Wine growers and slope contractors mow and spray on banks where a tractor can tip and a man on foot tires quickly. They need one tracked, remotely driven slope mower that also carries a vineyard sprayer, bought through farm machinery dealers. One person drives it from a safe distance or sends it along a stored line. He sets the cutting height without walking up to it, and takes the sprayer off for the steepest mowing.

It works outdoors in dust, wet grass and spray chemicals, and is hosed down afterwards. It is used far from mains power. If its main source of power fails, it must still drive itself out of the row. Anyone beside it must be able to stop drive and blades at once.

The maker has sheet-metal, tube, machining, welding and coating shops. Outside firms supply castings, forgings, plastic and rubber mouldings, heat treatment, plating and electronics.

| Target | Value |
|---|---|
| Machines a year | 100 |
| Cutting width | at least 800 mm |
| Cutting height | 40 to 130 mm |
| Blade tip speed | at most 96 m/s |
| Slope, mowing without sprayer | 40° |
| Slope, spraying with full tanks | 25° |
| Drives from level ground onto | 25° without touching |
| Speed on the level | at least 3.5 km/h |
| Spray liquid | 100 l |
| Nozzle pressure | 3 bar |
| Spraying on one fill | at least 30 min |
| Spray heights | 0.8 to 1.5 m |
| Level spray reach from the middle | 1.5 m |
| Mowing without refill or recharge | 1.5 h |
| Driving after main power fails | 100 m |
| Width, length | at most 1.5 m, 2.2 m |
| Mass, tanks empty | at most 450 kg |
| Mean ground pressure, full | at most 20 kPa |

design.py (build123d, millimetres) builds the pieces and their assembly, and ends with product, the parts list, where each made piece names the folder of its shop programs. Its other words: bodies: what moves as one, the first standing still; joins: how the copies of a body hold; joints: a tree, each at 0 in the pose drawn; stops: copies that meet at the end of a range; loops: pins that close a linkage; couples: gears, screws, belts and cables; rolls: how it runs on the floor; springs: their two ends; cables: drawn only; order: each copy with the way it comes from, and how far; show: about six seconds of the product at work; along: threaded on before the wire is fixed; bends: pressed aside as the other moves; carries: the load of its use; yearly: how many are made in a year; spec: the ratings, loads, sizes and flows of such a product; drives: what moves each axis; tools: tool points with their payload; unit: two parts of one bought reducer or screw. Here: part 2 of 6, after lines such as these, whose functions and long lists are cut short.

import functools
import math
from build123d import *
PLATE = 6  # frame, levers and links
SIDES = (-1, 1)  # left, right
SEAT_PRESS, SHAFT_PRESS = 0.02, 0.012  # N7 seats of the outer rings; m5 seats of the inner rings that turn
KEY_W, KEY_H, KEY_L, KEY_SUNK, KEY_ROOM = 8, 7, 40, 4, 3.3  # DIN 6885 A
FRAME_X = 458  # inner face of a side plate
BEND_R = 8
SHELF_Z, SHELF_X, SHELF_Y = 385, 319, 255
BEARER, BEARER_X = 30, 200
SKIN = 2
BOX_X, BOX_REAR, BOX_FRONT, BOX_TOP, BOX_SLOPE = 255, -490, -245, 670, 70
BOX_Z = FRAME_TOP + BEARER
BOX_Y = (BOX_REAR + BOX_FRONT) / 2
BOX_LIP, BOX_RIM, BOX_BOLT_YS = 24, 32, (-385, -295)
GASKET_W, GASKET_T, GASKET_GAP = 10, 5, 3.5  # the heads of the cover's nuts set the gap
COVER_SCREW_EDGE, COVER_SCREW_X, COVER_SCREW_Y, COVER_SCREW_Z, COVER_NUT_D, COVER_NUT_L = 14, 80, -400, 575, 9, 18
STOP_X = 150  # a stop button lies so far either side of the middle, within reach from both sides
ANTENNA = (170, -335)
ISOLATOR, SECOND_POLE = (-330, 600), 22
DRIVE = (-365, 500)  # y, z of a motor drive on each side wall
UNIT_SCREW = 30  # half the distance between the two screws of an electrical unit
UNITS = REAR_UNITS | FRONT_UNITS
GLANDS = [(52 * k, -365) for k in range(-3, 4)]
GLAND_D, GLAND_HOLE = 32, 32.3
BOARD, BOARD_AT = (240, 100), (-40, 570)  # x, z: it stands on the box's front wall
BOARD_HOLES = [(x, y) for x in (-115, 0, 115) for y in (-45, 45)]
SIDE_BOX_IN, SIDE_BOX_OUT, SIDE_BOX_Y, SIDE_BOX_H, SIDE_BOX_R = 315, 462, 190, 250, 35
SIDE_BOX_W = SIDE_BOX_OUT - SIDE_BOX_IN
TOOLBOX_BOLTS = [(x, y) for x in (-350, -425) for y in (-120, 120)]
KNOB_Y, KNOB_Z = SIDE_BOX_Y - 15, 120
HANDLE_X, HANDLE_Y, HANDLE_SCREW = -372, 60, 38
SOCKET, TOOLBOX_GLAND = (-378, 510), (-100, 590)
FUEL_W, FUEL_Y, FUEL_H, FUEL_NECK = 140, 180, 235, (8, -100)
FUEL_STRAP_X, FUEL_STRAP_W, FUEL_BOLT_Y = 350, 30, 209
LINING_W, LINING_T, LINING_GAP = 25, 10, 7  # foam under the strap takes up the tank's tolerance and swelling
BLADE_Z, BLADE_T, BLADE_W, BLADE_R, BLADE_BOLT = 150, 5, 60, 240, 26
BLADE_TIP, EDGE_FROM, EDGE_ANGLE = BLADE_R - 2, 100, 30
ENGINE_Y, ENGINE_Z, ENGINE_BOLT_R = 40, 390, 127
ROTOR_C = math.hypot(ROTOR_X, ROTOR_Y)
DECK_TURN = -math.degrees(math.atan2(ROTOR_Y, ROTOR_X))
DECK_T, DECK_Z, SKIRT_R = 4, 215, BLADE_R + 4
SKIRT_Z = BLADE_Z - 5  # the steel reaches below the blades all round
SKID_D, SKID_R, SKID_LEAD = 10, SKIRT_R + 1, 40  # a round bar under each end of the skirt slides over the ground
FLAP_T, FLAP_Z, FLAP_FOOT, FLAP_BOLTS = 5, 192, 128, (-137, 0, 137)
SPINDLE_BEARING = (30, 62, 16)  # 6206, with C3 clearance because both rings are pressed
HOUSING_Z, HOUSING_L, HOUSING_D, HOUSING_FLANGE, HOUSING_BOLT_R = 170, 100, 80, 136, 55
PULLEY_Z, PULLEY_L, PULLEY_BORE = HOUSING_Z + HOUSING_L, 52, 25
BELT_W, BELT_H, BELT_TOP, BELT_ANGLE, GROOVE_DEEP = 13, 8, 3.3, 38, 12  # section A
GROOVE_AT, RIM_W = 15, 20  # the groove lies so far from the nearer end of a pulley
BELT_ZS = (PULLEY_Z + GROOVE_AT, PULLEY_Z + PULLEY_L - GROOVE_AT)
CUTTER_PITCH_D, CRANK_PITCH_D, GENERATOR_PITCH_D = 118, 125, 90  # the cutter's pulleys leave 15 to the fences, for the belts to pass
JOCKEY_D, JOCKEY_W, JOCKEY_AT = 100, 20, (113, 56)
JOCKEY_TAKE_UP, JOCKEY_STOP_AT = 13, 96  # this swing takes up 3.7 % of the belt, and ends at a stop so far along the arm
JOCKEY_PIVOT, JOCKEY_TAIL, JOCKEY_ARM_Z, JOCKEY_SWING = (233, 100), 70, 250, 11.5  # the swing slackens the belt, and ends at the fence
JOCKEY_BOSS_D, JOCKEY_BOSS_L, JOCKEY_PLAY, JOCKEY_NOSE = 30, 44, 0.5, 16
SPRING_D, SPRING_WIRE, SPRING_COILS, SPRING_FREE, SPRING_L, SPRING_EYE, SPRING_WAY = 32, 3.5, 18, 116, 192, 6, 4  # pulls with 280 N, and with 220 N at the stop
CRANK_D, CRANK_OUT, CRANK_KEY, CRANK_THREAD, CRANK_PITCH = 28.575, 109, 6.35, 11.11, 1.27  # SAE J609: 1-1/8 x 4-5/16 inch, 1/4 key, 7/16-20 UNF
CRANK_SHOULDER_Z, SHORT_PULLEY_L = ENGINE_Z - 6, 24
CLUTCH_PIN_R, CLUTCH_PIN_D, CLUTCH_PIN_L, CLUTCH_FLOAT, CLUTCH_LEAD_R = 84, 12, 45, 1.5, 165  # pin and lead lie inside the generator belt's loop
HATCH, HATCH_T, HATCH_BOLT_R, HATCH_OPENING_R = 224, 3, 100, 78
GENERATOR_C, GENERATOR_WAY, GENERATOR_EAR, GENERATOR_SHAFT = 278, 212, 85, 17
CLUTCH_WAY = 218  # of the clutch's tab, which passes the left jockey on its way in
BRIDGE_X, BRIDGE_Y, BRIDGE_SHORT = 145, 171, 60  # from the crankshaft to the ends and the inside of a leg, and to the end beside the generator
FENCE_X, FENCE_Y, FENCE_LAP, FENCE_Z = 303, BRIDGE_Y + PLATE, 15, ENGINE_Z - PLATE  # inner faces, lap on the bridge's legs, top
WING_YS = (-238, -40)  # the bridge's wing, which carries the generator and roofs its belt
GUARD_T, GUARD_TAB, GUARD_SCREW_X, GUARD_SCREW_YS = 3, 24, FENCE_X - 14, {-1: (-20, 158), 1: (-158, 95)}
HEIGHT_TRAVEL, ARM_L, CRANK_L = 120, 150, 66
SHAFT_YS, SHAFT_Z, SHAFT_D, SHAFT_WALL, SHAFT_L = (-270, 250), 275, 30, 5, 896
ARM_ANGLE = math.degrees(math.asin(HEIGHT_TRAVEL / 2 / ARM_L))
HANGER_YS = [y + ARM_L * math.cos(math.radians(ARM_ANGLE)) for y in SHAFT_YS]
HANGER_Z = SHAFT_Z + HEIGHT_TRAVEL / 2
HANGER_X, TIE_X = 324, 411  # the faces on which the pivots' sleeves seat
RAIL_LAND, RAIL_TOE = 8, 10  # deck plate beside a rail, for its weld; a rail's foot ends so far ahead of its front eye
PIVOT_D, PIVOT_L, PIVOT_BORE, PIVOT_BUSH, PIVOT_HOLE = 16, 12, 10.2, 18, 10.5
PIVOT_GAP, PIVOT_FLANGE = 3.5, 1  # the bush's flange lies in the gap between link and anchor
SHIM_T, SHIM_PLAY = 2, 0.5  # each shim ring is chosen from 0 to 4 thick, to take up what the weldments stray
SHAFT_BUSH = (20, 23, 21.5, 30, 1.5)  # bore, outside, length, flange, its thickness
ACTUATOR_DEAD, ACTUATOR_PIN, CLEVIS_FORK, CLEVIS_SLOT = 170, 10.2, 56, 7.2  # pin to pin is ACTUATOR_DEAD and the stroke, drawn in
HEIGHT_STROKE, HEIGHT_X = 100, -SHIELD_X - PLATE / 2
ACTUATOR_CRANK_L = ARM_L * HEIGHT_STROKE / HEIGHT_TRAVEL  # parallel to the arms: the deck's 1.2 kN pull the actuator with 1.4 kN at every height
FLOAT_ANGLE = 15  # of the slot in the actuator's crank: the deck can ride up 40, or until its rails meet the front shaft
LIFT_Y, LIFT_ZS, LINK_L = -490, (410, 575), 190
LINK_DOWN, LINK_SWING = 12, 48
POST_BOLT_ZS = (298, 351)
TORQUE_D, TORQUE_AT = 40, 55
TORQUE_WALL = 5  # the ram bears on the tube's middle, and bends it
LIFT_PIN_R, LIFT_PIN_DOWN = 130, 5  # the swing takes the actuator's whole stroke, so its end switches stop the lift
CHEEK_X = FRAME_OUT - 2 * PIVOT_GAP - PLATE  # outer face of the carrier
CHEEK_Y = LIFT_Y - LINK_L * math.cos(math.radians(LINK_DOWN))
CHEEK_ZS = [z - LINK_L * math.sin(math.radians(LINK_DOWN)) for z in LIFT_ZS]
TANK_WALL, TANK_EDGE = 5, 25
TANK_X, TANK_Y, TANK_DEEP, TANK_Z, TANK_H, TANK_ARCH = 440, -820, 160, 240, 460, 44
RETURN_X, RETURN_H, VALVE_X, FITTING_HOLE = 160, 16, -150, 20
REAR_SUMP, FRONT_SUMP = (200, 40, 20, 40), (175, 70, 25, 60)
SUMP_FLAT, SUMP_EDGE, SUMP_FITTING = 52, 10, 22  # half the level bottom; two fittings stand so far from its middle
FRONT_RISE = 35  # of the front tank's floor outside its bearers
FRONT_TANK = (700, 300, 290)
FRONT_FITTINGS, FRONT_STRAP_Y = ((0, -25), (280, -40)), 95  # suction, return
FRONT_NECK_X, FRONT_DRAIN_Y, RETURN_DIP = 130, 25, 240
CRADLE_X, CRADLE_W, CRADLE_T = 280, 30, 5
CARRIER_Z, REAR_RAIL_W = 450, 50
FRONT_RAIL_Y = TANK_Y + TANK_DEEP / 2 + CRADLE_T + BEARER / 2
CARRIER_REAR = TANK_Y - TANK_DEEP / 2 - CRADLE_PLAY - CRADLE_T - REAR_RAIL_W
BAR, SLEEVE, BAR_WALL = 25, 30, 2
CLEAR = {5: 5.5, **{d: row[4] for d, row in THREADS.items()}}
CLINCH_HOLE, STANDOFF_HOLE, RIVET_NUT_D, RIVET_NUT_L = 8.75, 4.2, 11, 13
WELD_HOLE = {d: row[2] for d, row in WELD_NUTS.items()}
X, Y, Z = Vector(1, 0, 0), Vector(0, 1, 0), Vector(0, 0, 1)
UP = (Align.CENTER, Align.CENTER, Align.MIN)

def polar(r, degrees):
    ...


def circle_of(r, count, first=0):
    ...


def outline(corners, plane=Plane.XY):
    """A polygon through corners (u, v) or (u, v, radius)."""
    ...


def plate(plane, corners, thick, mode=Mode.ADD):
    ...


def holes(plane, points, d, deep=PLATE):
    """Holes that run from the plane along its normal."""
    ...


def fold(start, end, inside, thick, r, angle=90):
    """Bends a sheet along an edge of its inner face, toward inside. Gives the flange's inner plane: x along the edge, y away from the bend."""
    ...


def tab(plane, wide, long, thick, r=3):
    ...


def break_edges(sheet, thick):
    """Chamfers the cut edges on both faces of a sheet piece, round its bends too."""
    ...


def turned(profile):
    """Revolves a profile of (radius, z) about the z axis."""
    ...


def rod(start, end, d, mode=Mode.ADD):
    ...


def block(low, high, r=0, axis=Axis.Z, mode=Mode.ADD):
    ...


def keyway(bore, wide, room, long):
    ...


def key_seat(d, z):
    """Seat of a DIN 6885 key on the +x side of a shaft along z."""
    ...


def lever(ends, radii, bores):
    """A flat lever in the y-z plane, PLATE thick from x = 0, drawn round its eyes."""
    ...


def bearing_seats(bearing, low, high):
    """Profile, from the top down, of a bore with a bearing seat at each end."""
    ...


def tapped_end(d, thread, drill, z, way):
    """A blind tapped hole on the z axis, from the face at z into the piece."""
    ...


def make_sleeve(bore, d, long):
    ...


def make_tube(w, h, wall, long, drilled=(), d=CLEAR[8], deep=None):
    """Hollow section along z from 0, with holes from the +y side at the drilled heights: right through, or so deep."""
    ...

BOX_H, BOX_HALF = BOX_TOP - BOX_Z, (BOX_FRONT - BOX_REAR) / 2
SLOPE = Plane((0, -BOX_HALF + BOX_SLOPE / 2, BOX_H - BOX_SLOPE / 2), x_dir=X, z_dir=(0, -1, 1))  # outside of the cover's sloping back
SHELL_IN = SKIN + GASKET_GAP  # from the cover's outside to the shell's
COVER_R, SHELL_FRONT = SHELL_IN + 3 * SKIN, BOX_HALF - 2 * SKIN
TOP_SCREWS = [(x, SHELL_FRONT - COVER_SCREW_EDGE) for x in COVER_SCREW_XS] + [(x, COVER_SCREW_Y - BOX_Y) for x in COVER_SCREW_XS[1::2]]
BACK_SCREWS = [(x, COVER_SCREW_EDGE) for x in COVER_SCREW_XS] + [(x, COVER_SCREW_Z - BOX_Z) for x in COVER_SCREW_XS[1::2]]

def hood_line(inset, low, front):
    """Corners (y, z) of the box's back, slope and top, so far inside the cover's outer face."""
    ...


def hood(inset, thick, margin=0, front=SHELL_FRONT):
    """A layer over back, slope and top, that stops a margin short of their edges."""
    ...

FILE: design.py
def hood_opening(margin):
    block((margin - BOX_X, -BOX_HALF, margin), (BOX_X - margin, SHELL_FRONT - margin, BOX_H), mode=Mode.SUBTRACT)


def hood_holes(inset, d):
    holes(Plane.XY.offset(BOX_H - inset - SKIN), TOP_SCREWS, d, SKIN)
    holes(Plane.XZ.offset(BOX_HALF - inset - SKIN), BACK_SCREWS, d, SKIN)


def make_control_box():
    """Floor, side walls and a sill at the back, welded tight to the shell. The drives cool through the walls."""
    flat, inner, front, floor = BOX_X - 2 * SKIN, BOX_X - SKIN, BOX_HALF - SKIN, Plane.XY
    *back, (_, top) = hood_line(SHELL_IN + SKIN, 2 * SKIN, front)
    rear = back[0][0] + SKIN
    with BuildPart() as box:
        block((-flat, rear, 0), (flat, front, SKIN))
        fold((-flat, rear, SKIN), (flat, rear, SKIN), Z, SKIN, SKIN)
        block((-inner, rear - 2 * SKIN, 2 * SKIN), (inner, rear - SKIN, BOX_RIM))
        hood_holes(SHELL_IN, COVER_NUT_D)
        holes(floor, [(s * BEARER_X, y - BOX_Y) for s in SIDES for y in BOX_BOLT_YS], CLEAR[8], SKIN)
        holes(floor, [(x + s * UNIT_SCREW, y - BOX_Y) for x, y in UNITS.values() for s in SIDES], CLEAR[5], SKIN)
        holes(floor, [(x, y - BOX_Y) for x, y in GLANDS], GLAND_HOLE, SKIN)
        for side in SIDES:
            face = Plane.YZ.offset(side * (inner + SKIN / 2) - SKIN / 2)
            fold(*[(side * flat, y, SKIN) for y in (rear, front)[::side]], Z, SKIN, SKIN)
            plate(face, [*back, (front, top, SKIN), (front, 2 * SKIN)], SKIN)
            holes(face, [(DRIVE[0] - BOX_Y + s * UNIT_SCREW, DRIVE[1] - BOX_Z) for s in SIDES], CLEAR[5], SKIN)
        holes(Plane.YZ.offset(inner), [(ISOLATOR[0] - BOX_Y, ISOLATOR[1] - BOX_Z)], 22.3, SKIN)
    return box.part


def make_box_shell(brushed=True):
    """The box's front wall, and a rim round its top, slope and back for the gasket."""
    under = BOX_H - SHELL_IN - SKIN
    with BuildPart() as shell:
        hood(SHELL_IN, SKIN)
        hood_opening(BOX_RIM)
        block((-BOX_X, -BOX_HALF, 0), (BOX_X, 0, BOX_RIM), mode=Mode.SUBTRACT)  # it stands on the sill
        hood_holes(SHELL_IN, COVER_NUT_D)
        fold((-BOX_X, SHELL_FRONT, under), (BOX_X, SHELL_FRONT, under), -Z, SKIN, SKIN)
        block((-BOX_X, BOX_HALF - SKIN, 0), (BOX_X, BOX_HALF, under - SKIN))
        holes(Plane.XZ.offset(-BOX_HALF), [(BOARD_AT[0] + u, BOARD_AT[1] - BOX_Z + v) for u, v in BOARD_HOLES], STANDOFF_HOLE, SKIN)
        if brushed:
            break_edges(shell.part, SKIN)
    return shell.part


def make_box_gasket():
    """Runs inside the line of the cover's screws. Drawn at its free thickness."""
    with BuildPart() as gasket:
        hood(SHELL_IN - GASKET_T, GASKET_T, BOX_RIM - 1 - GASKET_W)
        hood_opening(BOX_RIM - 1)
    return gasket.part


def make_control_cover(brushed=True):
    """Closes the box on its gasket, against rain, spray and washing down."""
    with BuildPart() as cover:
        hood(0, SKIN, front=BOX_HALF)
        hood_holes(0, CLEAR[6])
        holes(Plane.XY.offset(BOX_H - SKIN), [(ANTENNA[0], ANTENNA[1] - BOX_Y)], 16.3, SKIN)
        holes(SLOPE.offset(-SKIN), [(s * STOP_X, 0) for s in SIDES], 22.3, SKIN)
        if brushed:
            break_edges(cover.part, SKIN)
    return cover.part


def make_toolbox():
    """Inner wall, floor and two ends. The outer side lies on x = 0, and the lid closes it and the top."""
    back, wide, half, top = SIDE_BOX_W - SKIN, SIDE_BOX_W - 2 * SKIN, SIDE_BOX_Y - 2 * SKIN, SIDE_BOX_H - SKIN
    out, low, lip = 3 * SKIN, 2 * SKIN, (20, SIDE_BOX_H - SIDE_BOX_R - 10)
    end = [(out, low), (wide, low), (wide, top), (out, top, SIDE_BOX_R - SKIN)]
    with BuildPart() as box:
        block((back, -half, low), (SIDE_BOX_W, half, top))
        tab(fold((back, half - SKIN, low), (back, SKIN - half, low), -X, SKIN, SKIN), 2 * (half - SKIN), wide - out, SKIN)
        holes(Plane.XY, [(x + SIDE_BOX_OUT, y) for x, y in TOOLBOX_BOLTS], CLEAR[8], SKIN)
        for side in SIDES:
            inner = side * (SIDE_BOX_Y - SKIN)
            fold(*[(back, side * half, z) for z in (top, low)[::side]], -X, SKIN, SKIN)
            plate(Plane.XZ.offset(-inner), end, -side * SKIN)
            tab(fold(*[(out, inner, z) for z in lip[::-side]], Y * -side, SKIN, SKIN), lip[1] - lip[0], BOX_LIP, SKIN)
            holes(Plane.YZ.offset(SKIN), [(side * KNOB_Y, KNOB_Z)], CLINCH_HOLE, SKIN)
        holes(Plane.XZ.offset(SIDE_BOX_Y - SKIN), [(SOCKET[0] + SIDE_BOX_OUT, SOCKET[1] - SHELF_Z)], 22.3, SKIN)
        holes(Plane.YZ.offset(back), [(TOOLBOX_GLAND[0], TOOLBOX_GLAND[1] - SHELF_Z)], GLAND_HOLE, SKIN)
    return box.part


def make_toolbox_lid(brushed=True):
    top, r = SIDE_BOX_H - SKIN, SIDE_BOX_R - SKIN
    with BuildPart() as lid:
        block((0, -SIDE_BOX_Y, SKIN), (SKIN, SIDE_BOX_Y, top - r))
        tab(fold((SKIN, SIDE_BOX_Y, top - r), (SKIN, -SIDE_BOX_Y, top - r), X, SKIN, r), 2 * SIDE_BOX_Y, SIDE_BOX_W - SIDE_BOX_R, SKIN)
        holes(Plane.YZ, [(s * KNOB_Y, KNOB_Z) for s in SIDES], CLEAR[6], SKIN)
        holes(Plane.XY.offset(top), [(HANDLE_X + SIDE_BOX_OUT + s * HANDLE_SCREW, HANDLE_Y) for s in SIDES], CLEAR[5], SKIN)
        if brushed:
            break_edges(lid.part, SKIN)
    return lid.part


def make_fuel_strap(brushed=True):
    r, half, top, bend = TANK_EDGE + LINING_GAP, FUEL_STRAP_W / 2, FUEL_H + LINING_GAP, FUEL_Y - TANK_EDGE
    with BuildPart() as strap:
        block((-half, -bend, top), (half, bend, top + SKIN))
        for side in SIDES:
            leg, long = fold(*[(s * side * half, side * bend, top) for s in SIDES], -Z, SKIN, r), top - r - 2 * SKIN
            plate(leg, [(0, 0), (FUEL_STRAP_W, 0), (FUEL_STRAP_W, long), (0, long)], SKIN)
            tab(fold(*[(-s * side * half, side * (bend + r + SKIN), 2 * SKIN) for s in SIDES], Y * side, SKIN, SKIN), FUEL_STRAP_W, 32, SKIN)
            holes(Plane.XY, [(0, side * FUEL_BOLT_Y)], CLEAR[8], SKIN)
        if brushed:
            break_edges(strap.part, SKIN)
    return strap.part


def make_strap_lining():
    """Drawn at its free thickness."""
    outer, inner = ([(-FUEL_Y - t, 40), (-FUEL_Y - t, FUEL_H + t, TANK_EDGE + t), (FUEL_Y + t, FUEL_H + t, TANK_EDGE + t), (FUEL_Y + t, 40)] for t in (LINING_GAP, LINING_GAP - LINING_T))
    with BuildPart() as lining:
        plate(Plane.YZ.offset(-LINING_W / 2), outer + inner[::-1], LINING_W)
    return lining.part


# ---------------------------------------------------------------- tanks


def sump_form(half, wide, end, deep, inset):
    """A trough that falls from both ends to a level bottom; it reaches up into the tank."""
    side = [(SUMP_FLAT, -deep, 40), (half - 10, -end, 14), (half, 40)]
    with BuildPart() as sump:
        with BuildSketch(Plane.XZ):
            add(outline([*side, *[(-x, *rest) for x, *rest in side[::-1]]]))
            if inset:
                offset(amount=-inset)
        extrude(amount=wide - inset, both=True)
        fillet(sump.faces().filter_by(Axis.Y).edges().filter_by(lambda e: e.center().Z < 30), SUMP_EDGE - inset)
    return sump.part


def tank_form(profile, deep, bosses, sump, inset):
    """A tank's outside, or with inset its room. profile: (x, z, radius); bosses: (x, y, diameter, top)."""
    with BuildPart() as form:
        with BuildSketch(Plane.XZ):
            add(outline(profile))
            if inset:
                offset(amount=-inset)
        extrude(amount=deep / 2 - inset, both=True)
        fillet(form.faces().filter_by(Axis.Y).edges(), TANK_EDGE - inset)
        if sump:
            add(sump_form(*sump, inset))
            fillet(form.edges(Select.NEW), 6 + inset)
        for x, y, d, top in bosses:
            rod((x, y, top - 60), (x, y, top - inset), d - 2 * inset)
            fillet(form.edges(Select.NEW), 6 + inset)
            fillet(form.edges().filter_by(GeomType.CIRCLE).filter_by(lambda e: (e.arc_center - Vector(x, y, top - inset)).length < 0.01), 7 - inset)
    return form.part


def make_tank(form, wall, openings):
    """Rotationally moulded shut; the openings (x, y, z of the wall's underside, diameter) are cut afterwards."""
    with BuildPart() as tank:
        add(tank_form(*form, 0))
        add(tank_form(*form, wall), mode=Mode.SUBTRACT)
        for x, y, z, d in openings:
            rod((x, y, z - 1), (x, y, z + wall + 1), d, Mode.SUBTRACT)
    return tank.part


def oblong(wide, high, r):
    return [(-wide / 2, 0, r), (wide / 2, 0, r), (wide / 2, high, r), (-wide / 2, high, r)]


NECK_BORE, FUEL_NECK_D, FUEL_NECK_BORE, FUEL_NECK_H, FUEL_WALL = 76, 56, 44, 28, 4
ARCH = [(TANK_X, 0, 60), (TANK_X, TANK_H - TANK_ARCH, 45), (190, TANK_H, 1400)]
REAR_TANK_FORM = ([*ARCH, *[(-x, z, r) for x, z, r in ARCH[::-1]]], TANK_DEEP, [(RETURN_X, 0, 64, TANK_H + RETURN_H)], REAR_SUMP)
REAR_TANK_OPENINGS = [(0, 0, TANK_H - TANK_WALL, NECK_BORE), (RETURN_X, 0, TANK_H + RETURN_H - TANK_WALL, FITTING_HOLE), *[(s * SUMP_FITTING, 0, -REAR_SUMP[3], FITTING_HOLE) for s in SIDES]]
FRONT_SIDE = [(BEARER_X + BEARER / 2 + 10, 0, 60), (FRONT_TANK[0] / 2, FRONT_RISE, 40), (FRONT_TANK[0] / 2, FRONT_TANK[2], 40)]
FRONT_TANK_FORM = ([*FRONT_SIDE, *[(-x, z, r) for x, z, r in FRONT_SIDE[::-1]]], FRONT_TANK[1], [], FRONT_SUMP)
FRONT_TANK_OPENINGS = [(FRONT_NECK_X, 0, FRONT_TANK[2] - TANK_WALL, NECK_BORE), *[(x, y, FRONT_TANK[2] - TANK_WALL, FITTING_HOLE) for x, y in FRONT_FITTINGS], (0, FRONT_DRAIN_Y, -FRONT_SUMP[3], FITTING_HOLE)]
FUEL_TANK_FORM = (oblong(FUEL_W, FUEL_H, TANK_EDGE + 1), 2 * FUEL_Y, [], None)
FUEL_PICKUP, FUEL_BARB = (16, 110), 7  # for hose of 6 bore, at the pickup and at the engine
FUEL_TANK_OPENINGS = [(*FUEL_NECK, FUEL_H - FUEL_WALL, FUEL_NECK_BORE), (*FUEL_PICKUP, FUEL_H - FUEL_WALL, FITTING_HOLE)]


def make_rear_tank():
    return make_tank(REAR_TANK_FORM, TANK_WALL, REAR_TANK_OPENINGS)


def make_front_tank():
    return make_tank(FRONT_TANK_FORM, TANK_WALL, FRONT_TANK_OPENINGS)


def make_fuel_tank():
    return make_tank(FUEL_TANK_FORM, FUEL_WALL, FUEL_TANK_OPENINGS)


# ---------------------------------------------------------------- deck and cutter
# The deck's own x runs through both spindles, and its origin lies under the crankshaft.

HOUSING_BOLTS = circle_of(HOUSING_BOLT_R, 4, 45)
ENGINE_BOLTS = circle_of(ENGINE_BOLT_R, 4, 45)
GENERATOR = polar(GENERATOR_C, GENERATOR_WAY)
GENERATOR_EARS = [tuple(Vector(GENERATOR) + Vector(polar(GENERATOR_EAR, GENERATOR_WAY + s * 90)))[:2] for s in (1, -1)]
HATCH_BOLTS, CLUTCH_TAB_Z, CLUTCH_TAB_R, CLUTCH_TAB_W = circle_of(HATCH_BOLT_R, 4), 350, CLUTCH_PIN_R + 14, 34
CLUTCH_PIN, CLUTCH_LEAD, GROMMET_HOLE = polar(CLUTCH_PIN_R, CLUTCH_WAY), polar(CLUTCH_LEAD_R, GENERATOR_WAY), 12
SPRING_AT = tuple(Vector(JOCKEY_PIVOT) + Vector(-JOCKEY_NOSE, JOCKEY_TAIL) - Vector(polar(SPRING_L, SPRING_WAY)))[:2]
JOCKEY_REACH, JOCKEY_EYES, POST_D, POST_BORE = Vector(JOCKEY_AT) - Vector(JOCKEY_PIVOT), (24, 16), 25, 11
JOCKEY_TAPER = math.asin((JOCKEY_EYES[0] - JOCKEY_EYES[1]) / JOCKEY_REACH.length)
JOCKEY_FLANK = JOCKEY_REACH.normalized().rotate(Axis.Z, JOCKEY_TAKE_UP - math.degrees(JOCKEY_TAPER))  # the arm's edge as it lies on the stop
JOCKEY_STOP = tuple(Vector(JOCKEY_PIVOT) + JOCKEY_FLANK * JOCKEY_STOP_AT + Z.cross(JOCKEY_FLANK) * (JOCKEY_EYES[0] + POST_D / 2))[:2]
SPRING_Z, HOOK_R = JOCKEY_ARM_Z + PLATE / 2, 11.5  # of the eyes that the spring's hooks pass round


def make_deck_plate(brushed=True):
    """Clutch and crank pulley go in and out through the opening in its middle. A lobe lies under the generator's belt and the left rail's rear ear."""
    square, lobe = Plane.XY.rotated((0, 0, -DECK_TURN)), -HANGER_X - RAIL_LAND
    with BuildPart() as deck:
        with BuildSketch():
            SlotCenterToCenter(2 * ROTOR_C, 2 * (SKIRT_R + DECK_T + 2))
            add(outline([(0, 0), (lobe, 0), (lobe, WING_YS[0] - 7, 10), (0, WING_YS[0] - 7)], square))
            Circle(HATCH_OPENING_R, mode=Mode.SUBTRACT)
            with PolarLocations(CLUTCH_TAB_R - 20, 1, CLUTCH_WAY - DECK_TURN):
                RectangleRounded(50, CLUTCH_TAB_W + 8, 5, mode=Mode.SUBTRACT)
        extrude(amount=DECK_T)
        holes(Plane.XY, [(s * ROTOR_C, 0) for s in SIDES], HOUSING_D + 0.8, DECK_T)
        holes(Plane.XY, [(s * ROTOR_C + u, v) for s in SIDES for u, v in HOUSING_BOLTS], CLEAR[8], DECK_T)
        holes(Plane.XY, [(s * x, s * y) for s in SIDES for x, y in (JOCKEY_PIVOT, JOCKEY_STOP)], PIVOT_HOLE, DECK_T)
        holes(square, ENGINE_BOLTS, 22, DECK_T)  # for the socket that turns the engine's bolts
        holes(square, HATCH_BOLTS, WELD_HOLE[8], DECK_T)
        if brushed:
            break_edges(deck.part, DECK_T)
    return deck.part


def make_deck_hatch():
    with BuildPart() as hatch:
        block((-HATCH / 2, -HATCH / 2, 0), (HATCH / 2, HATCH / 2, HATCH_T), 15)
        holes(Plane.XY, HATCH_BOLTS, CLEAR[8], HATCH_T)
    return hatch.part


# The inner faces of the fences, anticlockwise from one leg of the engine bridge to the other
FENCE_LINES = {
    -1: [(FENCE_LAP - BRIDGE_X, FENCE_Y), (-FENCE_X, FENCE_Y), (-FENCE_X, WING_YS[0]), (-150, WING_YS[0]), (-89, -FENCE_Y), (FENCE_LAP - BRIDGE_SHORT, -FENCE_Y)],
    1: [(BRIDGE_X - FENCE_LAP, -FENCE_Y), (FENCE_X, -FENCE_Y), (FENCE_X, 120), (205, FENCE_Y), (BRIDGE_X - FENCE_LAP, FENCE_Y)],
}


def fence_face(side, out):
    """Corners of a face that runs so far outside a fence's line, with the radius of each bend."""
    points = [Vector(corner) for corner in FENCE_LINES[side]]
    normals = [(b - a).normalized().cross(Z) for a, b in zip(points, points[1:])]
    corners = []
    for point, before, after in zip(points, normals[:1] + normals, normals + normals[-1:]):
        x, y, _ = point + (before + after) * (out / (1 + before.dot(after)))
        corners.append((x, y) if before is after else (x, y, 2 * SKIN + math.copysign(out, before.cross(after).Z)))
    return corners


def make_belt_fence(side):
    """Walls in belts, pulleys and jockey from the deck up to the bridge. Its slots let air and water through, but no finger."""
    high, x = FENCE_Z - DECK_Z, side * FENCE_X
    with BuildPart() as fence:
        plate(Plane.XY, fence_face(side, SKIN) + fence_face(side, 0)[::-1], high)
        for y in range(-120, 81, 20):
            block((x - SKIN, y - 3, 4), (x + SKIN, y + 3, 44), 2, Axis.X, Mode.SUBTRACT)
        for y in GUARD_SCREW_YS[side]:
            block((x - SKIN, y - GUARD_TAB / 2 - SKIN, high - 2 * SKIN), (x + SKIN, y + GUARD_TAB / 2 + SKIN, high), mode=Mode.SUBTRACT)
            tab(fold(*[(x, y + s * side * GUARD_TAB / 2, high - 2 * SKIN) for s in SIDES], X * -side, SKIN, SKIN), GUARD_TAB, GUARD_TAB - SKIN, SKIN)
            holes(Plane.XY.offset(high - SKIN), [(side * GUARD_SCREW_X, y)], CLINCH_HOLE, SKIN)
    return fence.part


def make_belt_guard(side):
    """The lid on a fence, beside the bridge."""
    inner, outer, end = side * (BRIDGE_X + 1), side * (FENCE_X + SKIN), FENCE_Y + SKIN
    rear = -end if side > 0 else WING_YS[1] + 1
    front = [(x + SKIN, y + SKIN, 6) for x, y in FENCE_LINES[1][2:4]] if side > 0 else [(outer, end, 6)]
    with BuildPart() as guard:
        plate(Plane.XY, [(inner, rear, 6), (outer, rear, 6), *front, (inner, end, 3)][::side], GUARD_T)
        holes(Plane.XY, [(side * GUARD_SCREW_X, y) for y in GUARD_SCREW_YS[side]], CLEAR[6], GUARD_T)
    return guard.part


def make_deck_skirt(brushed=True):
    """One straight side, under which the grass passes, and one rolled end."""
    top, side = DECK_Z - DECK_T, Plane.XZ.offset(SKIRT_R)
    with BuildPart() as skirt:
        plate(side, [(-ROTOR_C, SKIRT_Z), (ROTOR_C, SKIRT_Z), (ROTOR_C, top), (-ROTOR_C, top)], DECK_T)
        fold((ROTOR_C, -SKIRT_R, top), (ROTOR_C, -SKIRT_R, SKIRT_Z), Y, DECK_T, SKIRT_R, 180)
        holes(side, [(x, FLAP_Z) for x in FLAP_BOLTS], CLEAR[6], DECK_T)
        if brushed:
            break_edges(skirt.part, DECK_T)
    return skirt.part


def make_deck_skid():
    """Stiffens the skirt's free edge, outside the blade's circle. The origin is on the spindle's axis."""
    with BuildPart() as skid:
        with BuildLine() as path:
            Line((-SKID_LEAD, -SKID_R), (0, -SKID_R))
            CenterArc((0, 0), SKID_R, -90, 180)
            Line((0, SKID_R), (-SKID_LEAD, SKID_R))
        with BuildSketch(Plane.YZ.offset(-SKID_LEAD)):
            with Locations((-SKID_R, 0)):
                Circle(SKID_D / 2)
        sweep(path=path.line)
    return skid.part


def make_debris_flap():
    with BuildPart() as flap:
        block((-205, FLAP_FOOT - FLAP_Z, 0), (205, 14, FLAP_T), 5)
        holes(Plane.XY, [(x, 0) for x in FLAP_BOLTS], CLEAR[6], FLAP_T)
    return flap.part


def make_flap_strip(brushed=True):
    with BuildPart() as strip:
        block((-200, -12, 0), (200, 12, DECK_T), 4)
        holes(Plane.XY, [(x, 0) for x in FLAP_BOLTS], CLEAR[6], DECK_T)
        if brushed:
            break_edges(strip.part, DECK_T)
    return strip.part


def make_deck_rail():
    """Stands on the deck, with an ear for each height arm. Its front edge falls back, to pass the lower cross tube."""
    (rear, front), eye, low = HANGER_YS, HANGER_Z - DECK_Z, 38
    with BuildPart() as rail:
        plate(Plane.YZ, [(rear - 35, 0), (front + RAIL_TOE, 0, 10), (front + 17, eye + 17, 15), (front - 15, eye + 17, 15), (front - 70, low, 25), (rear + 70, low, 25), (rear + 15, eye + 17, 15), (rear - 17, eye + 17, 15)], PLATE)
        holes(Plane.YZ, [(y, eye) for y in HANGER_YS], PIVOT_HOLE)
    return rail.part


def make_engine_bridge():
    """Carries engine and generator above the belts. The origin is on the crankshaft, in the underside."""
    flat, leg, out, (rear, front) = BRIDGE_Y - BEND_R, ENGINE_Z - PLATE - BEND_R - DECK_Z, -FENCE_X - 5, WING_YS
    notch = [(-BRIDGE_SHORT - 8, -FENCE_Y - 3, 3), (-BRIDGE_SHORT - 8, 10 - flat, 3), (-BRIDGE_SHORT, 10 - flat, 3)]
    top = [(-BRIDGE_SHORT, -flat), (BRIDGE_X, -flat), (BRIDGE_X, flat), (-BRIDGE_X, flat), (-BRIDGE_X, front, 4), (out, front, 5), (out, rear - 5, 10), (-140, rear - 5, 20), *notch]
    with BuildPart() as bridge:
        plate(Plane.XY, top, PLATE)
        for side, near in zip(SIDES, (BRIDGE_SHORT, BRIDGE_X)):
            flange = fold((-side * BRIDGE_X, side * flat, 0), (side * near, side * flat, 0), -Z, PLATE, BEND_R)
            plate(flange, [(0, 0), (near + BRIDGE_X, 0), (near + BRIDGE_X, leg), (0, leg)], PLATE)
        holes(Plane.XY, [(0, 0)], 140)
        holes(Plane.XY, [CLUTCH_PIN], CLUTCH_PIN_D + 0.3)
        holes(Plane.XY, [CLUTCH_LEAD], GROMMET_HOLE)
        holes(Plane.XY, [GENERATOR], 100)
        holes(Plane.XY, ENGINE_BOLTS, CLEAR[8])
        holes(Plane.XY, GENERATOR_EARS[:1], WELD_HOLE[8])
        with BuildSketch():
            SlotArc(CenterArc(GENERATOR_EARS[0], 2 * GENERATOR_EAR, GENERATOR_WAY - 99, 15), CLEAR[8])  # tightens the generator's belt
        extrude(amount=PLATE, mode=Mode.SUBTRACT)
    return bridge.part


def make_clutch_pin():
    """Hangs from the bridge into the slot of the clutch's field, which floats on it."""
    with BuildPart() as pin:
        Cylinder(CLUTCH_PIN_D / 2, CLUTCH_PIN_L, align=UP)
    return pin.part


def make_blade(ground=True):
    """Turns clockwise seen from above: a ground edge leads and a raised wing trails at each tip."""
    half = BLADE_W / 2
    with BuildPart() as blade:
        block((-BLADE_TIP, -half, 0), (BLADE_TIP, half, BLADE_T))
        holes(Plane.XY, [(0, 0)], 20.3, BLADE_T)
        holes(Plane.XY, [(s * BLADE_BOLT, 0) for s in SIDES], CLEAR[10], BLADE_T)
        for side in SIDES:
            tab(fold((side * (BLADE_TIP - 8), side * half, BLADE_T), (side * (BLADE_TIP - 108), side * half, BLADE_T), Z, BLADE_T, 15, 25), 100, 24, BLADE_T, 6)
            if ground:
                run = BLADE_T / math.tan(math.radians(EDGE_ANGLE))
                plate(Plane.YZ.offset(side * EDGE_FROM), [(-side * half, 0), (-side * half, BLADE_T), (side * (run - half), BLADE_T)], side * BLADE_R, Mode.SUBTRACT)
    return blade.part


SPINDLE_FLANGE_D, SPINDLE_FLANGE_T, SPINDLE_THREAD, SPINDLE_DRILL = 76, 12, 27, 32
SPINDLE_Z = BLADE_Z + BLADE_T
SPINDLE_L, SPINDLE_KEY_Z = PULLEY_Z + PULLEY_L - 2 - SPINDLE_Z, PULLEY_Z + 24 - SPINDLE_Z


def make_spindle(keyed=True):
    seat, r, nose, rim = HOUSING_Z - SPINDLE_Z, (SPINDLE_BEARING[0] + SHAFT_PRESS) / 2, PULLEY_BORE / 2 - 0.01, SPINDLE_FLANGE_D / 2
    step = PULLEY_Z - 2 - SPINDLE_Z
    with BuildPart() as spindle:
        turned([(0, -4), (9.5, -4), (10, -3.5), (10, 0), (rim, 0), (rim, SPINDLE_FLANGE_T), (18, SPINDLE_FLANGE_T), (18, seat), (r, seat), (r, step - 1), (r - 0.5, step), (nose, step), (nose, SPINDLE_L - 1), (nose - 1, SPINDLE_L), (0, SPINDLE_L)])
        tapped_end(10, SPINDLE_THREAD, SPINDLE_DRILL, SPINDLE_L, -1)
        if keyed:
            key_seat(PULLEY_BORE, SPINDLE_KEY_Z)
            holes(Plane.XY, [(s * BLADE_BOLT, 0) for s in SIDES], 10, SPINDLE_FLANGE_T)
    return spindle.part


HOUSING_FLANGE_T = 12


def make_spindle_housing(drilled=True):
    r, rim, seat = HOUSING_D / 2, HOUSING_FLANGE / 2, DECK_Z - HOUSING_Z
    with BuildPart() as housing:
        turned([(r - 1, 0), (r, 1), (r, seat), (rim, seat), (rim, seat + HOUSING_FLANGE_T - 1), (rim - 1, seat + HOUSING_FLANGE_T), (r + 2, seat + HOUSING_FLANGE_T), (r, seat + HOUSING_FLANGE_T + 2), (r, HOUSING_L - 1), (r - 1, HOUSING_L), *bearing_seats(SPINDLE_BEARING, 0, HOUSING_L)])
        if drilled:
            holes(Plane.XY.offset(seat), HOUSING_BOLTS, 8, HOUSING_FLANGE_T)
    return housing.part


def make_spindle_spacer():
    return make_sleeve(SPINDLE_BEARING[0] + 0.2, 36, HOUSING_L - 2 * SPINDLE_BEARING[2])


def groove(pitch_d, z):
    """Profile of a groove for a section A belt, from below."""
    r, narrow = pitch_d / 2 + BELT_TOP, BELT_W / 2 - GROOVE_DEEP * math.tan(math.radians(BELT_ANGLE / 2))
    return [(r, z - BELT_W / 2), (r - GROOVE_DEEP, z - narrow), (r - GROOVE_DEEP, z + narrow), (r, z + BELT_W / 2)]


def make_pulley(pitch_d, bore, hub_d, long, key=None):
    at = min(GROOVE_AT, long / 2)
    r, hub, low, high = pitch_d / 2 + BELT_TOP, hub_d / 2, at - RIM_W / 2, at + RIM_W / 2
    with BuildPart() as pulley:
        turned([(bore / 2 + 0.5, 0), (hub, 0), (hub, low), (r, low), *groove(pitch_d, at), (r, high), (hub, high), (hub, long), (bore / 2 + 0.5, long), (bore / 2, long - 0.5), (bore / 2, 0.5)])
        if key:
            keyway(bore, *key, long)
    return pulley.part


CRANK_KEYWAY, GENERATOR_KEYWAY = (CRANK_KEY, 2.9), (5, 2.3)


def make_spindle_pulley(keyed=True):
    """Fitted either way up, for the upper or the lower belt."""
    return make_pulley(CUTTER_PITCH_D, PULLEY_BORE, 39, PULLEY_L, keyed and (KEY_W, KEY_ROOM))


def make_crank_pulley(keyed=True):
    return make_pulley(CRANK_PITCH_D, CRANK_D, 48, SHORT_PULLEY_L, keyed and CRANK_KEYWAY)


def make_generator_pulley(keyed=True):
    return make_pulley(GENERATOR_PITCH_D, GENERATOR_SHAFT, 32, SHORT_PULLEY_L, keyed and GENERATOR_KEYWAY)


JOCKEY_STOP_L = JOCKEY_ARM_Z + PLATE + 4 - DECK_Z
JOCKEY_POSTS = [z - JOCKEY_W / 2 - 1 - JOCKEY_ARM_Z - PLATE for z in BELT_ZS]
JOCKEY_SLEEVE_L = JOCKEY_BOSS_L + 2 * SHAFT_BUSH[4] + JOCKEY_PLAY


def make_short_jockey_post():
    return make_sleeve(POST_BORE, POST_D, JOCKEY_POSTS[0])


def make_long_jockey_post():
    return make_sleeve(POST_BORE, POST_D, JOCKEY_POSTS[1])


def make_jockey_stop():
    """Bolted on the deck; it catches the arm before the jockey nears a pulley."""
    return make_sleeve(POST_BORE, POST_D, JOCKEY_STOP_L)


def make_jockey_arm():
    """A bell crank: the spring on its tail presses the jockey on the belt's slack side."""
    with BuildPart() as arm:
        lever([(0, 0), (0, JOCKEY_TAIL)], (JOCKEY_EYES[0], 9), ())
        lever([(0, 0), tuple(JOCKEY_REACH)[:2]], JOCKEY_EYES, (JOCKEY_BOSS_D + 0.3, CLEAR[10]))
        lever([(-JOCKEY_NOSE, JOCKEY_TAIL), (0, JOCKEY_TAIL)], (HOOK_R, 9), [SPRING_EYE])
    return arm.part


def make_jockey_boss():
    return make_sleeve(SHAFT_BUSH[1], JOCKEY_BOSS_D, JOCKEY_BOSS_L)


def make_jockey_sleeve():
    return make_pivot_sleeve(SHAFT_BUSH[0], JOCKEY_SLEEVE_L)


def make_spring_lug():
    """An angle that stands on the deck. Its eye is the origin, level with the arm's, and the spring pulls toward +x."""
    half, back, nose, under = 15, -18, HOOK_R, -PLATE / 2
    with BuildPart() as lug:
        plate(Plane.XY.offset(under), [(back, -half), (0, -nose), (nose, -nose, 10), (nose, nose, 10), (0, nose), (back, half)], PLATE)
        holes(Plane.XY.offset(under), [(0, 0)], SPRING_EYE)
        tab(fold((back, -half, under), (back, half, under), -Z, PLATE, PLATE), 2 * half, SPRING_Z + under - PLATE - DECK_Z, PLATE, 1)
    return lug.part


def make_jockey_spring():
    return make_sleeve(SPRING_D - 2 * SPRING_WIRE, SPRING_D, SPRING_L)

def make_belt(wheels):
    """A V-belt round wheels (x, y, pitch radius), anticlockwise; a negative radius bears on the belt's back."""
    runs = []
    for (xa, ya, ra), (xb, yb, rb) in zip(wheels, wheels[1:] + wheels[:1]):
        out = math.degrees(math.atan2(yb - ya, xb - xa) - math.acos((ra - rb) / math.hypot(xb - xa, yb - ya)))
        runs.append((Vector(xa, ya) + Vector(polar(ra, out)), Vector(xb, yb) + Vector(polar(rb, out))))
    narrow, way = BELT_W / 2 - BELT_H * math.tan(math.radians(BELT_ANGLE / 2)), (runs[0][1] - runs[0][0]).normalized()
    with BuildPart() as belt:
        with BuildLine() as pitch_line:
            for (start, end), (after, _) in zip(runs, runs[1:] + runs[:1]):
                Line(start, end)
                TangentArc(end, after, tangent=end - start)
        section = Plane(runs[0][0], x_dir=way.cross(Z), z_dir=-way)
        sweep(outline([(BELT_TOP, -BELT_W / 2), (BELT_TOP, BELT_W / 2), (BELT_TOP - BELT_H, narrow), (BELT_TOP - BELT_H, -narrow)], section), pitch_line.wire())
    return belt.part


def make_cutter_belt():
    return make_belt([(0, 0, CUTTER_PITCH_D / 2), (ROTOR_C, 0, CUTTER_PITCH_D / 2), (*JOCKEY_AT, -JOCKEY_D / 2 - BELT_TOP)])


def make_generator_belt():
    return make_belt([(0, 0, CRANK_PITCH_D / 2), (*GENERATOR, GENERATOR_PITCH_D / 2)])


def make_jockey_pulley():
    with BuildPart() as pulley:
        r, half = JOCKEY_D / 2, JOCKEY_W / 2
        turned([(12.05, -half), (r + 3, -half), (r, 2 - half), (r, half - 2), (r + 3, half), (12.05, half)])
    return pulley.part


def make_jockey_hub():
    return make_sleeve(10.1, 24, JOCKEY_W + 2)


# ---------------------------------------------------------------- engine, clutch and generator, bought
# The engine's origin is on the crankshaft, in its mounting face (SAE J609).

CRANK_END, CRANK_TAPPED, CRANK_BOLT_L = -CRANK_OUT, 28, 27  # the bolt's length beyond its washer
CRANK_KEY_Z, CRANK_KEY_L = 289, 89
CYLINDERS = (45, 135)
STARTER, STARTER_STUD = (150, -70), (188, -100, 104)
FUEL_INLET, LOOM_SOCKET, EARTH_STUD = (165, 0, 130), (0, -148, 120), (0, -142, 70)


def make_engine_block():
    with BuildPart() as engine:
        turned([(0, 0), (142, 0), (142, 22), (128, 30), (132, 150), (150, 210), (0, 210)])
        for way in CYLINDERS:
            with Locations(Rot(0, 0, way)):
                with Locations((150, 0, 125)):
                    Box(150, 84, 110)
                    with Locations(*[(x, 0, 0) for x in range(-10, 61, 12)]):
                        Box(4, 124, 140)  # cooling fins
                    with Locations((88, 0, 0)):
                        Box(26, 76, 96)  # rocker cover
        for (x, y, z), d in ((FUEL_INLET, FUEL_BARB), (LOOM_SOCKET, 18), (EARTH_STUD, 8)):
            rod((0, 0, z), (x, y, z), d)
        rod((0, 0, 0), (0, 0, 180), 35.1, Mode.SUBTRACT)
        rod((0, 0, 59.9), (0, 0, 140.1), 160, Mode.SUBTRACT)
        holes(Plane.XY, ENGINE_BOLTS, 8, 20)
    return engine.part


def make_crankshaft():
    shoulder, r = CRANK_SHOULDER_Z - ENGINE_Z, CRANK_D / 2 - 0.01
    with BuildPart() as crank:
        turned([(0, CRANK_END), (r - 1, CRANK_END), (r, CRANK_END + 1), (r, shoulder), (17.5, shoulder), (17.5, 60), (70, 60), (70, 82), (17.5, 82), (17.5, 118), (70, 118), (70, 140), (17.5, 140), (17.5, 178), (0, 178)])
        block((CRANK_D / 2 + CRANK_KEYWAY[1] - 0.2 - CRANK_KEY, -CRANK_KEY / 2, CRANK_KEY_Z - ENGINE_Z), (CRANK_D, CRANK_KEY / 2, CRANK_KEY_Z + CRANK_KEY_L - ENGINE_Z), mode=Mode.SUBTRACT)
        holes(Plane.XY.offset(CRANK_END), [(0, 0)], CRANK_THREAD, CRANK_TAPPED)
    return crank.part


def make_crank_key():
    with BuildPart() as key:
        block((0, -CRANK_KEY / 2, 0), (CRANK_KEY, CRANK_KEY / 2, CRANK_KEY_L))
    return key.part


def make_crank_bolt():
    """With its heavy washer, which clamps the clutch on z = 0."""
    with BuildPart() as screw:
        hexagon(15.9, 12)
        Cylinder(22, 5, align=UP)
        shank(CRANK_THREAD, CRANK_BOLT_L)
    return screw.part


def make_engine_shroud():
    """The red fan cover, round over the flywheel and spreading over both cylinders."""
    with BuildPart() as shroud:
        plate(Plane.XY.offset(210), [(-180, -178, 165), (180, -178, 165), (200, 225, 70), (-200, 225, 70)], 98)
        fillet(shroud.faces().sort_by(Axis.Z)[-1].edges(), 38)
        holes(Plane.XY.offset(300), [(0, 0)], 220, 8)
        block((-105, 120, 302), (105, 180, 308), 15, mode=Mode.SUBTRACT)  # recess of the air cleaner's lid
    return shroud.part


def make_fan_grille():
    with BuildPart() as grille:
        turned([(0, 300), (110, 300), (110, 312), (96, 322), (0, 322)])
        with PolarLocations(66, 24), Locations((0, 0, 316)):
            Box(52, 6, 6, align=UP, mode=Mode.SUBTRACT)
    return grille.part


def make_silencer():
    with BuildPart() as silencer:
        rod((-165, 295, 85), (165, 295, 85), 90)
        fillet(silencer.edges().filter_by(GeomType.CIRCLE), 12)
        for side in SIDES:
            rod((side * 120, 150, 85), (side * 120, 270, 85), 28)
        rod((160, 295, 85), (205, 295, 85), 30)
        rod((170, 295, 85), (205, 295, 85), 26, Mode.SUBTRACT)
        add(make_engine_block(), mode=Mode.SUBTRACT)
    return silencer.part


def make_starter():
    """Starter motor with its solenoid and terminal stud."""
    with BuildPart() as starter:
        rod((*STARTER, 70), (*STARTER, 210), 72)
        rod(Vector(STARTER_STUD) + Z * 16, Vector(STARTER_STUD) + Z * 96, 44)
        rod(STARTER_STUD, Vector(STARTER_STUD) + Z * 16, 8)
        add(make_engine_block(), mode=Mode.SUBTRACT)
    return starter.part


CLUTCH_L = CRANK_SHOULDER_Z - SHORT_PULLEY_L - PULLEY_Z


def make_clutch_rotor():
    """Drawn engaged: sleeve, armature and double pulley turn with the crankshaft."""
    r = CUTTER_PITCH_D / 2 + BELT_TOP
    with BuildPart() as rotor:
        turned([(CRANK_D / 2, 4), (r, 4), *[p for z in BELT_ZS for p in groove(CUTTER_PITCH_D, z - PULLEY_Z)], (r, 62), (20, 62), (20, CLUTCH_L - 4.9), (24, CLUTCH_L - 4.9), (24, CLUTCH_L), (CRANK_D / 2, CLUTCH_L)])
        keyway(CRANK_D, *CRANK_KEYWAY, CLUTCH_L)
    return rotor.part


def make_clutch_field():
    slot = CLUTCH_PIN_D / 2 + CLUTCH_FLOAT
    with BuildPart() as field:
        turned([(20.05, 62.3), (62, 62.3), (62, CLUTCH_L - 5), (20.05, CLUTCH_L - 5)])
        block((50, -CLUTCH_TAB_W / 2, CLUTCH_TAB_Z - PULLEY_Z), (CLUTCH_TAB_R, CLUTCH_TAB_W / 2, CLUTCH_L - 5), 5)
        block((CLUTCH_PIN_R - slot, -slot, 0), (CLUTCH_TAB_R + 10, slot, CLUTCH_L), 6, mode=Mode.SUBTRACT)
    return field.part


def make_generator_stator():
    with BuildPart() as generator:
        turned([(0, 0), (62, 0), (62, 52), (59, 52), (59, 92), (62, 92), (62, 140, 10), (0, 140)])
        with PolarLocations(62, 18), Locations((0, 0, 100), (0, 0, 20)):
            Box(8, 9, 24, align=UP, mode=Mode.SUBTRACT)  # air slots
        block((-13, -GENERATOR_EAR - 13, 0), (13, GENERATOR_EAR + 13, 14), 12)
        block((-30, -22, 140), (30, 22, 160), 4)  # rectifier and regulator
        holes(Plane.XY, [(0, s * GENERATOR_EAR) for s in SIDES], CLEAR[8], 14)
        rod((0, 0, 0), (0, 0, 125), 24.1, Mode.SUBTRACT)
        rod((0, 0, 39.9), (0, 0, 104.1), 82, Mode.SUBTRACT)
    return generator.part


def make_generator_rotor():
    shoulder, r = CRANK_SHOULDER_Z - ENGINE_Z, GENERATOR_SHAFT / 2 - 0.01
    end = shoulder - SHORT_PULLEY_L + 2
    with BuildPart() as rotor:
        turned([(0, end), (r, end), (r, shoulder), (12, shoulder), (12, 40), (40, 40), (40, 104), (12, 104), (12, 122), (0, 122)])
        block((6, -2.5, end + 4), (r + 2, 2.5, shoulder - 4))  # its key
        holes(Plane.XY.offset(end), [(0, 0)], 8, 20)
    return rotor.part


# ---------------------------------------------------------------- cutting height

HEIGHT_PIN = Vector(HEIGHT_X, SHAFT_YS[1], SHAFT_Z) + Vector(0, *polar(ACTUATOR_CRANK_L, ARM_ANGLE))
HEIGHT_BASE = HEIGHT_PIN + Z * (ACTUATOR_DEAD + HEIGHT_STROKE)
BUSH_SEAT = 30
STUD_THREAD, STUD_DRILL, STUD_COLLAR = 22, 27, FRAME_X - SHAFT_L / 2 - SHAFT_BUSH[4] - SHIM_T - SHIM_PLAY


def make_height_shaft():
    end, bore, seat = SHAFT_L / 2, SHAFT_D / 2 - SHAFT_WALL, SHAFT_BUSH[1] / 2
    half = [(SHAFT_D / 2, end), (seat, end), (seat, end - BUSH_SEAT), (bore, end - BUSH_SEAT - 0.6 * (seat - bore))]
    with BuildPart() as shaft:
        turned([*half, *[(r, -z) for r, z in half[::-1]]])
    return shaft.part


def make_shaft_stud():
    """Bolted to the side plate; the height shaft turns on it."""
    r, collar, long = SHAFT_BUSH[0] / 2 - 0.03, STUD_COLLAR, 34
    with BuildPart() as stud:
        turned([(0, 0), (15, 0), (15, collar), (r, collar), (r, long - 1), (r - 1, long), (0, long)])
        tapped_end(12, STUD_THREAD, STUD_DRILL, 0, 1)
    return stud.part


def make_pivot_sleeve(d=PIVOT_D, long=PIVOT_L):
    r, bore = d / 2 - 0.03, PIVOT_BORE / 2
    with BuildPart() as sleeve:
        turned([(bore, 0), (r - 0.3, 0), (r, 0.3), (r, long - 0.3), (r - 0.3, long), (bore, long)])
    return sleeve.part


def make_lever(long, radii, bores):
    with BuildPart() as piece:
        lever([(0, 0), (long, 0)], radii, bores)
    return piece.part


def make_height_arm():
    return make_lever(ARM_L, (26, 17), (SHAFT_D + 0.3, PIVOT_BUSH))


def make_height_crank():
    return make_lever(CRANK_L, (26, 15), (SHAFT_D + 0.3, PIVOT_HOLE))


def make_actuator_crank():
    """It hangs on the ram's pin by the upper end of its slot, so the deck can ride up over a hump without pushing the actuator."""
    hub, eye, travel = 26, 14, Edge.make_circle(ACTUATOR_CRANK_L, start_angle=360 - FLOAT_ANGLE, end_angle=360)
    lean = math.degrees(math.acos((hub - eye) / ACTUATOR_CRANK_L))
    flanks = [[Vector(polar(hub, way)), Vector(polar(ACTUATOR_CRANK_L, angle)) + Vector(polar(eye, way))] for angle, way in ((-FLOAT_ANGLE, -FLOAT_ANGLE - lean), (0, lean))]
    with BuildPart() as crank:
        with BuildSketch(Plane.YZ):
            Polygon(*flanks[0], *flanks[1][::-1], align=None)
            Circle(hub)
            SlotArc(travel, 2 * eye)
            SlotArc(travel, ACTUATOR_PIN, mode=Mode.SUBTRACT)
            Circle((SHAFT_D + 0.3) / 2, mode=Mode.SUBTRACT)
            with Locations((-8, 0)):
                Rectangle(hub, 2 * hub, align=(Align.MAX, Align.CENTER), mode=Mode.SUBTRACT)  # open behind the shaft, where the belt fence passes
        extrude(amount=PLATE)
    return crank.part


def make_tie_rod():
    return make_lever(SHAFT_YS[1] - SHAFT_YS[0], (15, 15), (PIVOT_BUSH, PIVOT_BUSH))


def make_actuator_housing(stroke):
    """The rear pin lies along x at the origin, the rod points to +z, the motor lies at -y."""
    top = ACTUATOR_DEAD + stroke - CLEVIS_FORK - 1
    with BuildPart() as housing:
        with BuildSketch(Plane.XY.offset(26)):
            with Locations((0, -23)):
                SlotCenterToCenter(46, 52, rotation=90)
        extrude(amount=45)
        fillet(housing.edges().group_by(Axis.Z)[0] + housing.edges().group_by(Axis.Z)[-1], 2.5)
        block((-14, -14, 0), (14, 14, 26))
        rod((-14, 0, 0), (14, 0, 0), 28)
        block((-CLEVIS_SLOT / 2, -15, -15), (CLEVIS_SLOT / 2, 15, 22), mode=Mode.SUBTRACT)
        rod((-14, 0, 0), (14, 0, 0), ACTUATOR_PIN, Mode.SUBTRACT)
        rod((0, 0, 71), (0, 0, top), 38)
        rod((0, 0, top - 14), (0, 0, top), 41)  # cap with the wiper
        rod((0, -46, 71), (0, -46, 163), 42)  # motor
        rod((0, 0, 69.9), (0, 0, top), 25.2, Mode.SUBTRACT)
    return housing.part


def make_actuator_rod(stroke):
    """The front pin is the origin."""
    with BuildPart() as ram:
        rod((0, 0, 70 - ACTUATOR_DEAD - stroke), (0, 0, 0), 25)
        block((-14, -12.5, -CLEVIS_FORK), (14, 12.5, 12.5), 6, Axis.X)
        block((-CLEVIS_SLOT / 2, -15, 5 - CLEVIS_FORK), (CLEVIS_SLOT / 2, 15, 15), mode=Mode.SUBTRACT)
        rod((-14, 0, 0), (14, 0, 0), ACTUATOR_PIN, Mode.SUBTRACT)
    return ram.part


# ---------------------------------------------------------------- lift and carrier

TORQUE_AXIS = Vector(0, LIFT_Y, LIFT_ZS[0]) + Vector(0, *polar(TORQUE_AT, 180 + LINK_DOWN))
LIFT_PIN = Vector(0, LIFT_Y, LIFT_ZS[0]) + Vector(0, *polar(LIFT_PIN_R, 180 + LIFT_PIN_DOWN))
LINK_X = CHEEK_X + PIVOT_GAP  # inner face of the links


def make_lift_post(side, brushed=True):
    """The inner face is x = 0, and the pivots lie on y = 0. A gusset is folded inward."""
    low, top, front = SHELF_Z + 8, LIFT_ZS[1] + 25, 22
    with BuildPart() as post:
        plate(Plane.YZ, [(-25, POST_BOLT_ZS[0] - 20, 10), (front, POST_BOLT_ZS[0] - 20, 10), (front, top), (-25, top, 20)], PLATE)
        fold((0, front, top), (0, front, low), -X, PLATE, BEND_R)
        plate(Plane.XZ.offset(-front - BEND_R), [(-BEND_R, low), (-BEND_R, top), (-38, top, 8), (-38, 510, 20), (-135, low + 22, 8), (-135, low, 5)], -PLATE)
        holes(Plane.YZ, [(0, z) for z in LIFT_ZS], PIVOT_HOLE)
        holes(Plane.YZ, [(0, z) for z in POST_BOLT_ZS], CLEAR[12])
        if brushed:
            break_edges(post.part, PLATE)
        if side < 0:
            mirror(about=Plane.YZ, mode=Mode.REPLACE)
    return post.part


def make_lift_arm():
    with BuildPart() as arm:
        plate(Plane.YZ, [(-17, -17, 15), (TORQUE_AT, -31, 60), (LINK_L + 17, -16, 15), (LINK_L + 17, 16, 15), (TORQUE_AT, 31, 60), (-17, 17, 15)], PLATE)
        holes(Plane.YZ, [(0, 0), (LINK_L, 0)], PIVOT_BUSH)
        holes(Plane.YZ, [(TORQUE_AT, 0)], 10)  # vents the tube
    return arm.part


def make_top_link():
    return make_lever(LINK_L, (16, 16), (PIVOT_BUSH, PIVOT_BUSH))


def make_torque_tube():
    return make_sleeve(TORQUE_D - 2 * TORQUE_WALL, TORQUE_D, 2 * LINK_X)


def make_lift_lever():
    with BuildPart() as piece:
        lever([(0, 0), tuple(LIFT_PIN - TORQUE_AXIS)[1:]], (28, 13), (TORQUE_D + 0.3, ACTUATOR_PIN))
    return piece.part


def make_carrier_cheek(brushed=True):
    low, high, waist = CHEEK_ZS[0] - 20, CHEEK_ZS[1] + 20, FRONT_RAIL_Y - 30
    with BuildPart() as cheek:
        plate(Plane.YZ, [(CHEEK_Y + 20, low, 15), (CHEEK_Y + 20, high, 15), (CHEEK_Y - 22, high, 15), (waist, CARRIER_Z + 20, 20), (CARRIER_REAR - 5, CARRIER_Z + 15, 3), (CARRIER_REAR - 5, CARRIER_Z - 20, 5), (waist, CARRIER_Z - 25, 20), (CHEEK_Y - 22, low, 15)], PLATE)
        holes(Plane.YZ, [(CHEEK_Y, z) for z in CHEEK_ZS], PIVOT_HOLE)
        holes(Plane.YZ, [(FRONT_RAIL_Y, CARRIER_Z), (CARRIER_REAR + REAR_RAIL_W / 2, CARRIER_Z)], 10)  # drains for the zinc bath
        if brushed:
            break_edges(cheek.part, PLATE)
    return cheek.part


def make_front_rail():
    return make_tube(BEARER, BEARER, BAR_WALL, 2 * (CHEEK_X - PLATE))


def make_rear_rail():
    return make_tube(REAR_RAIL_W, BEARER, BAR_WALL, 2 * (CHEEK_X - PLATE))


CRADLE_HALF, CRADLE_R = (TANK_DEEP + CRADLE_T) / 2, TANK_EDGE + CRADLE_T / 2
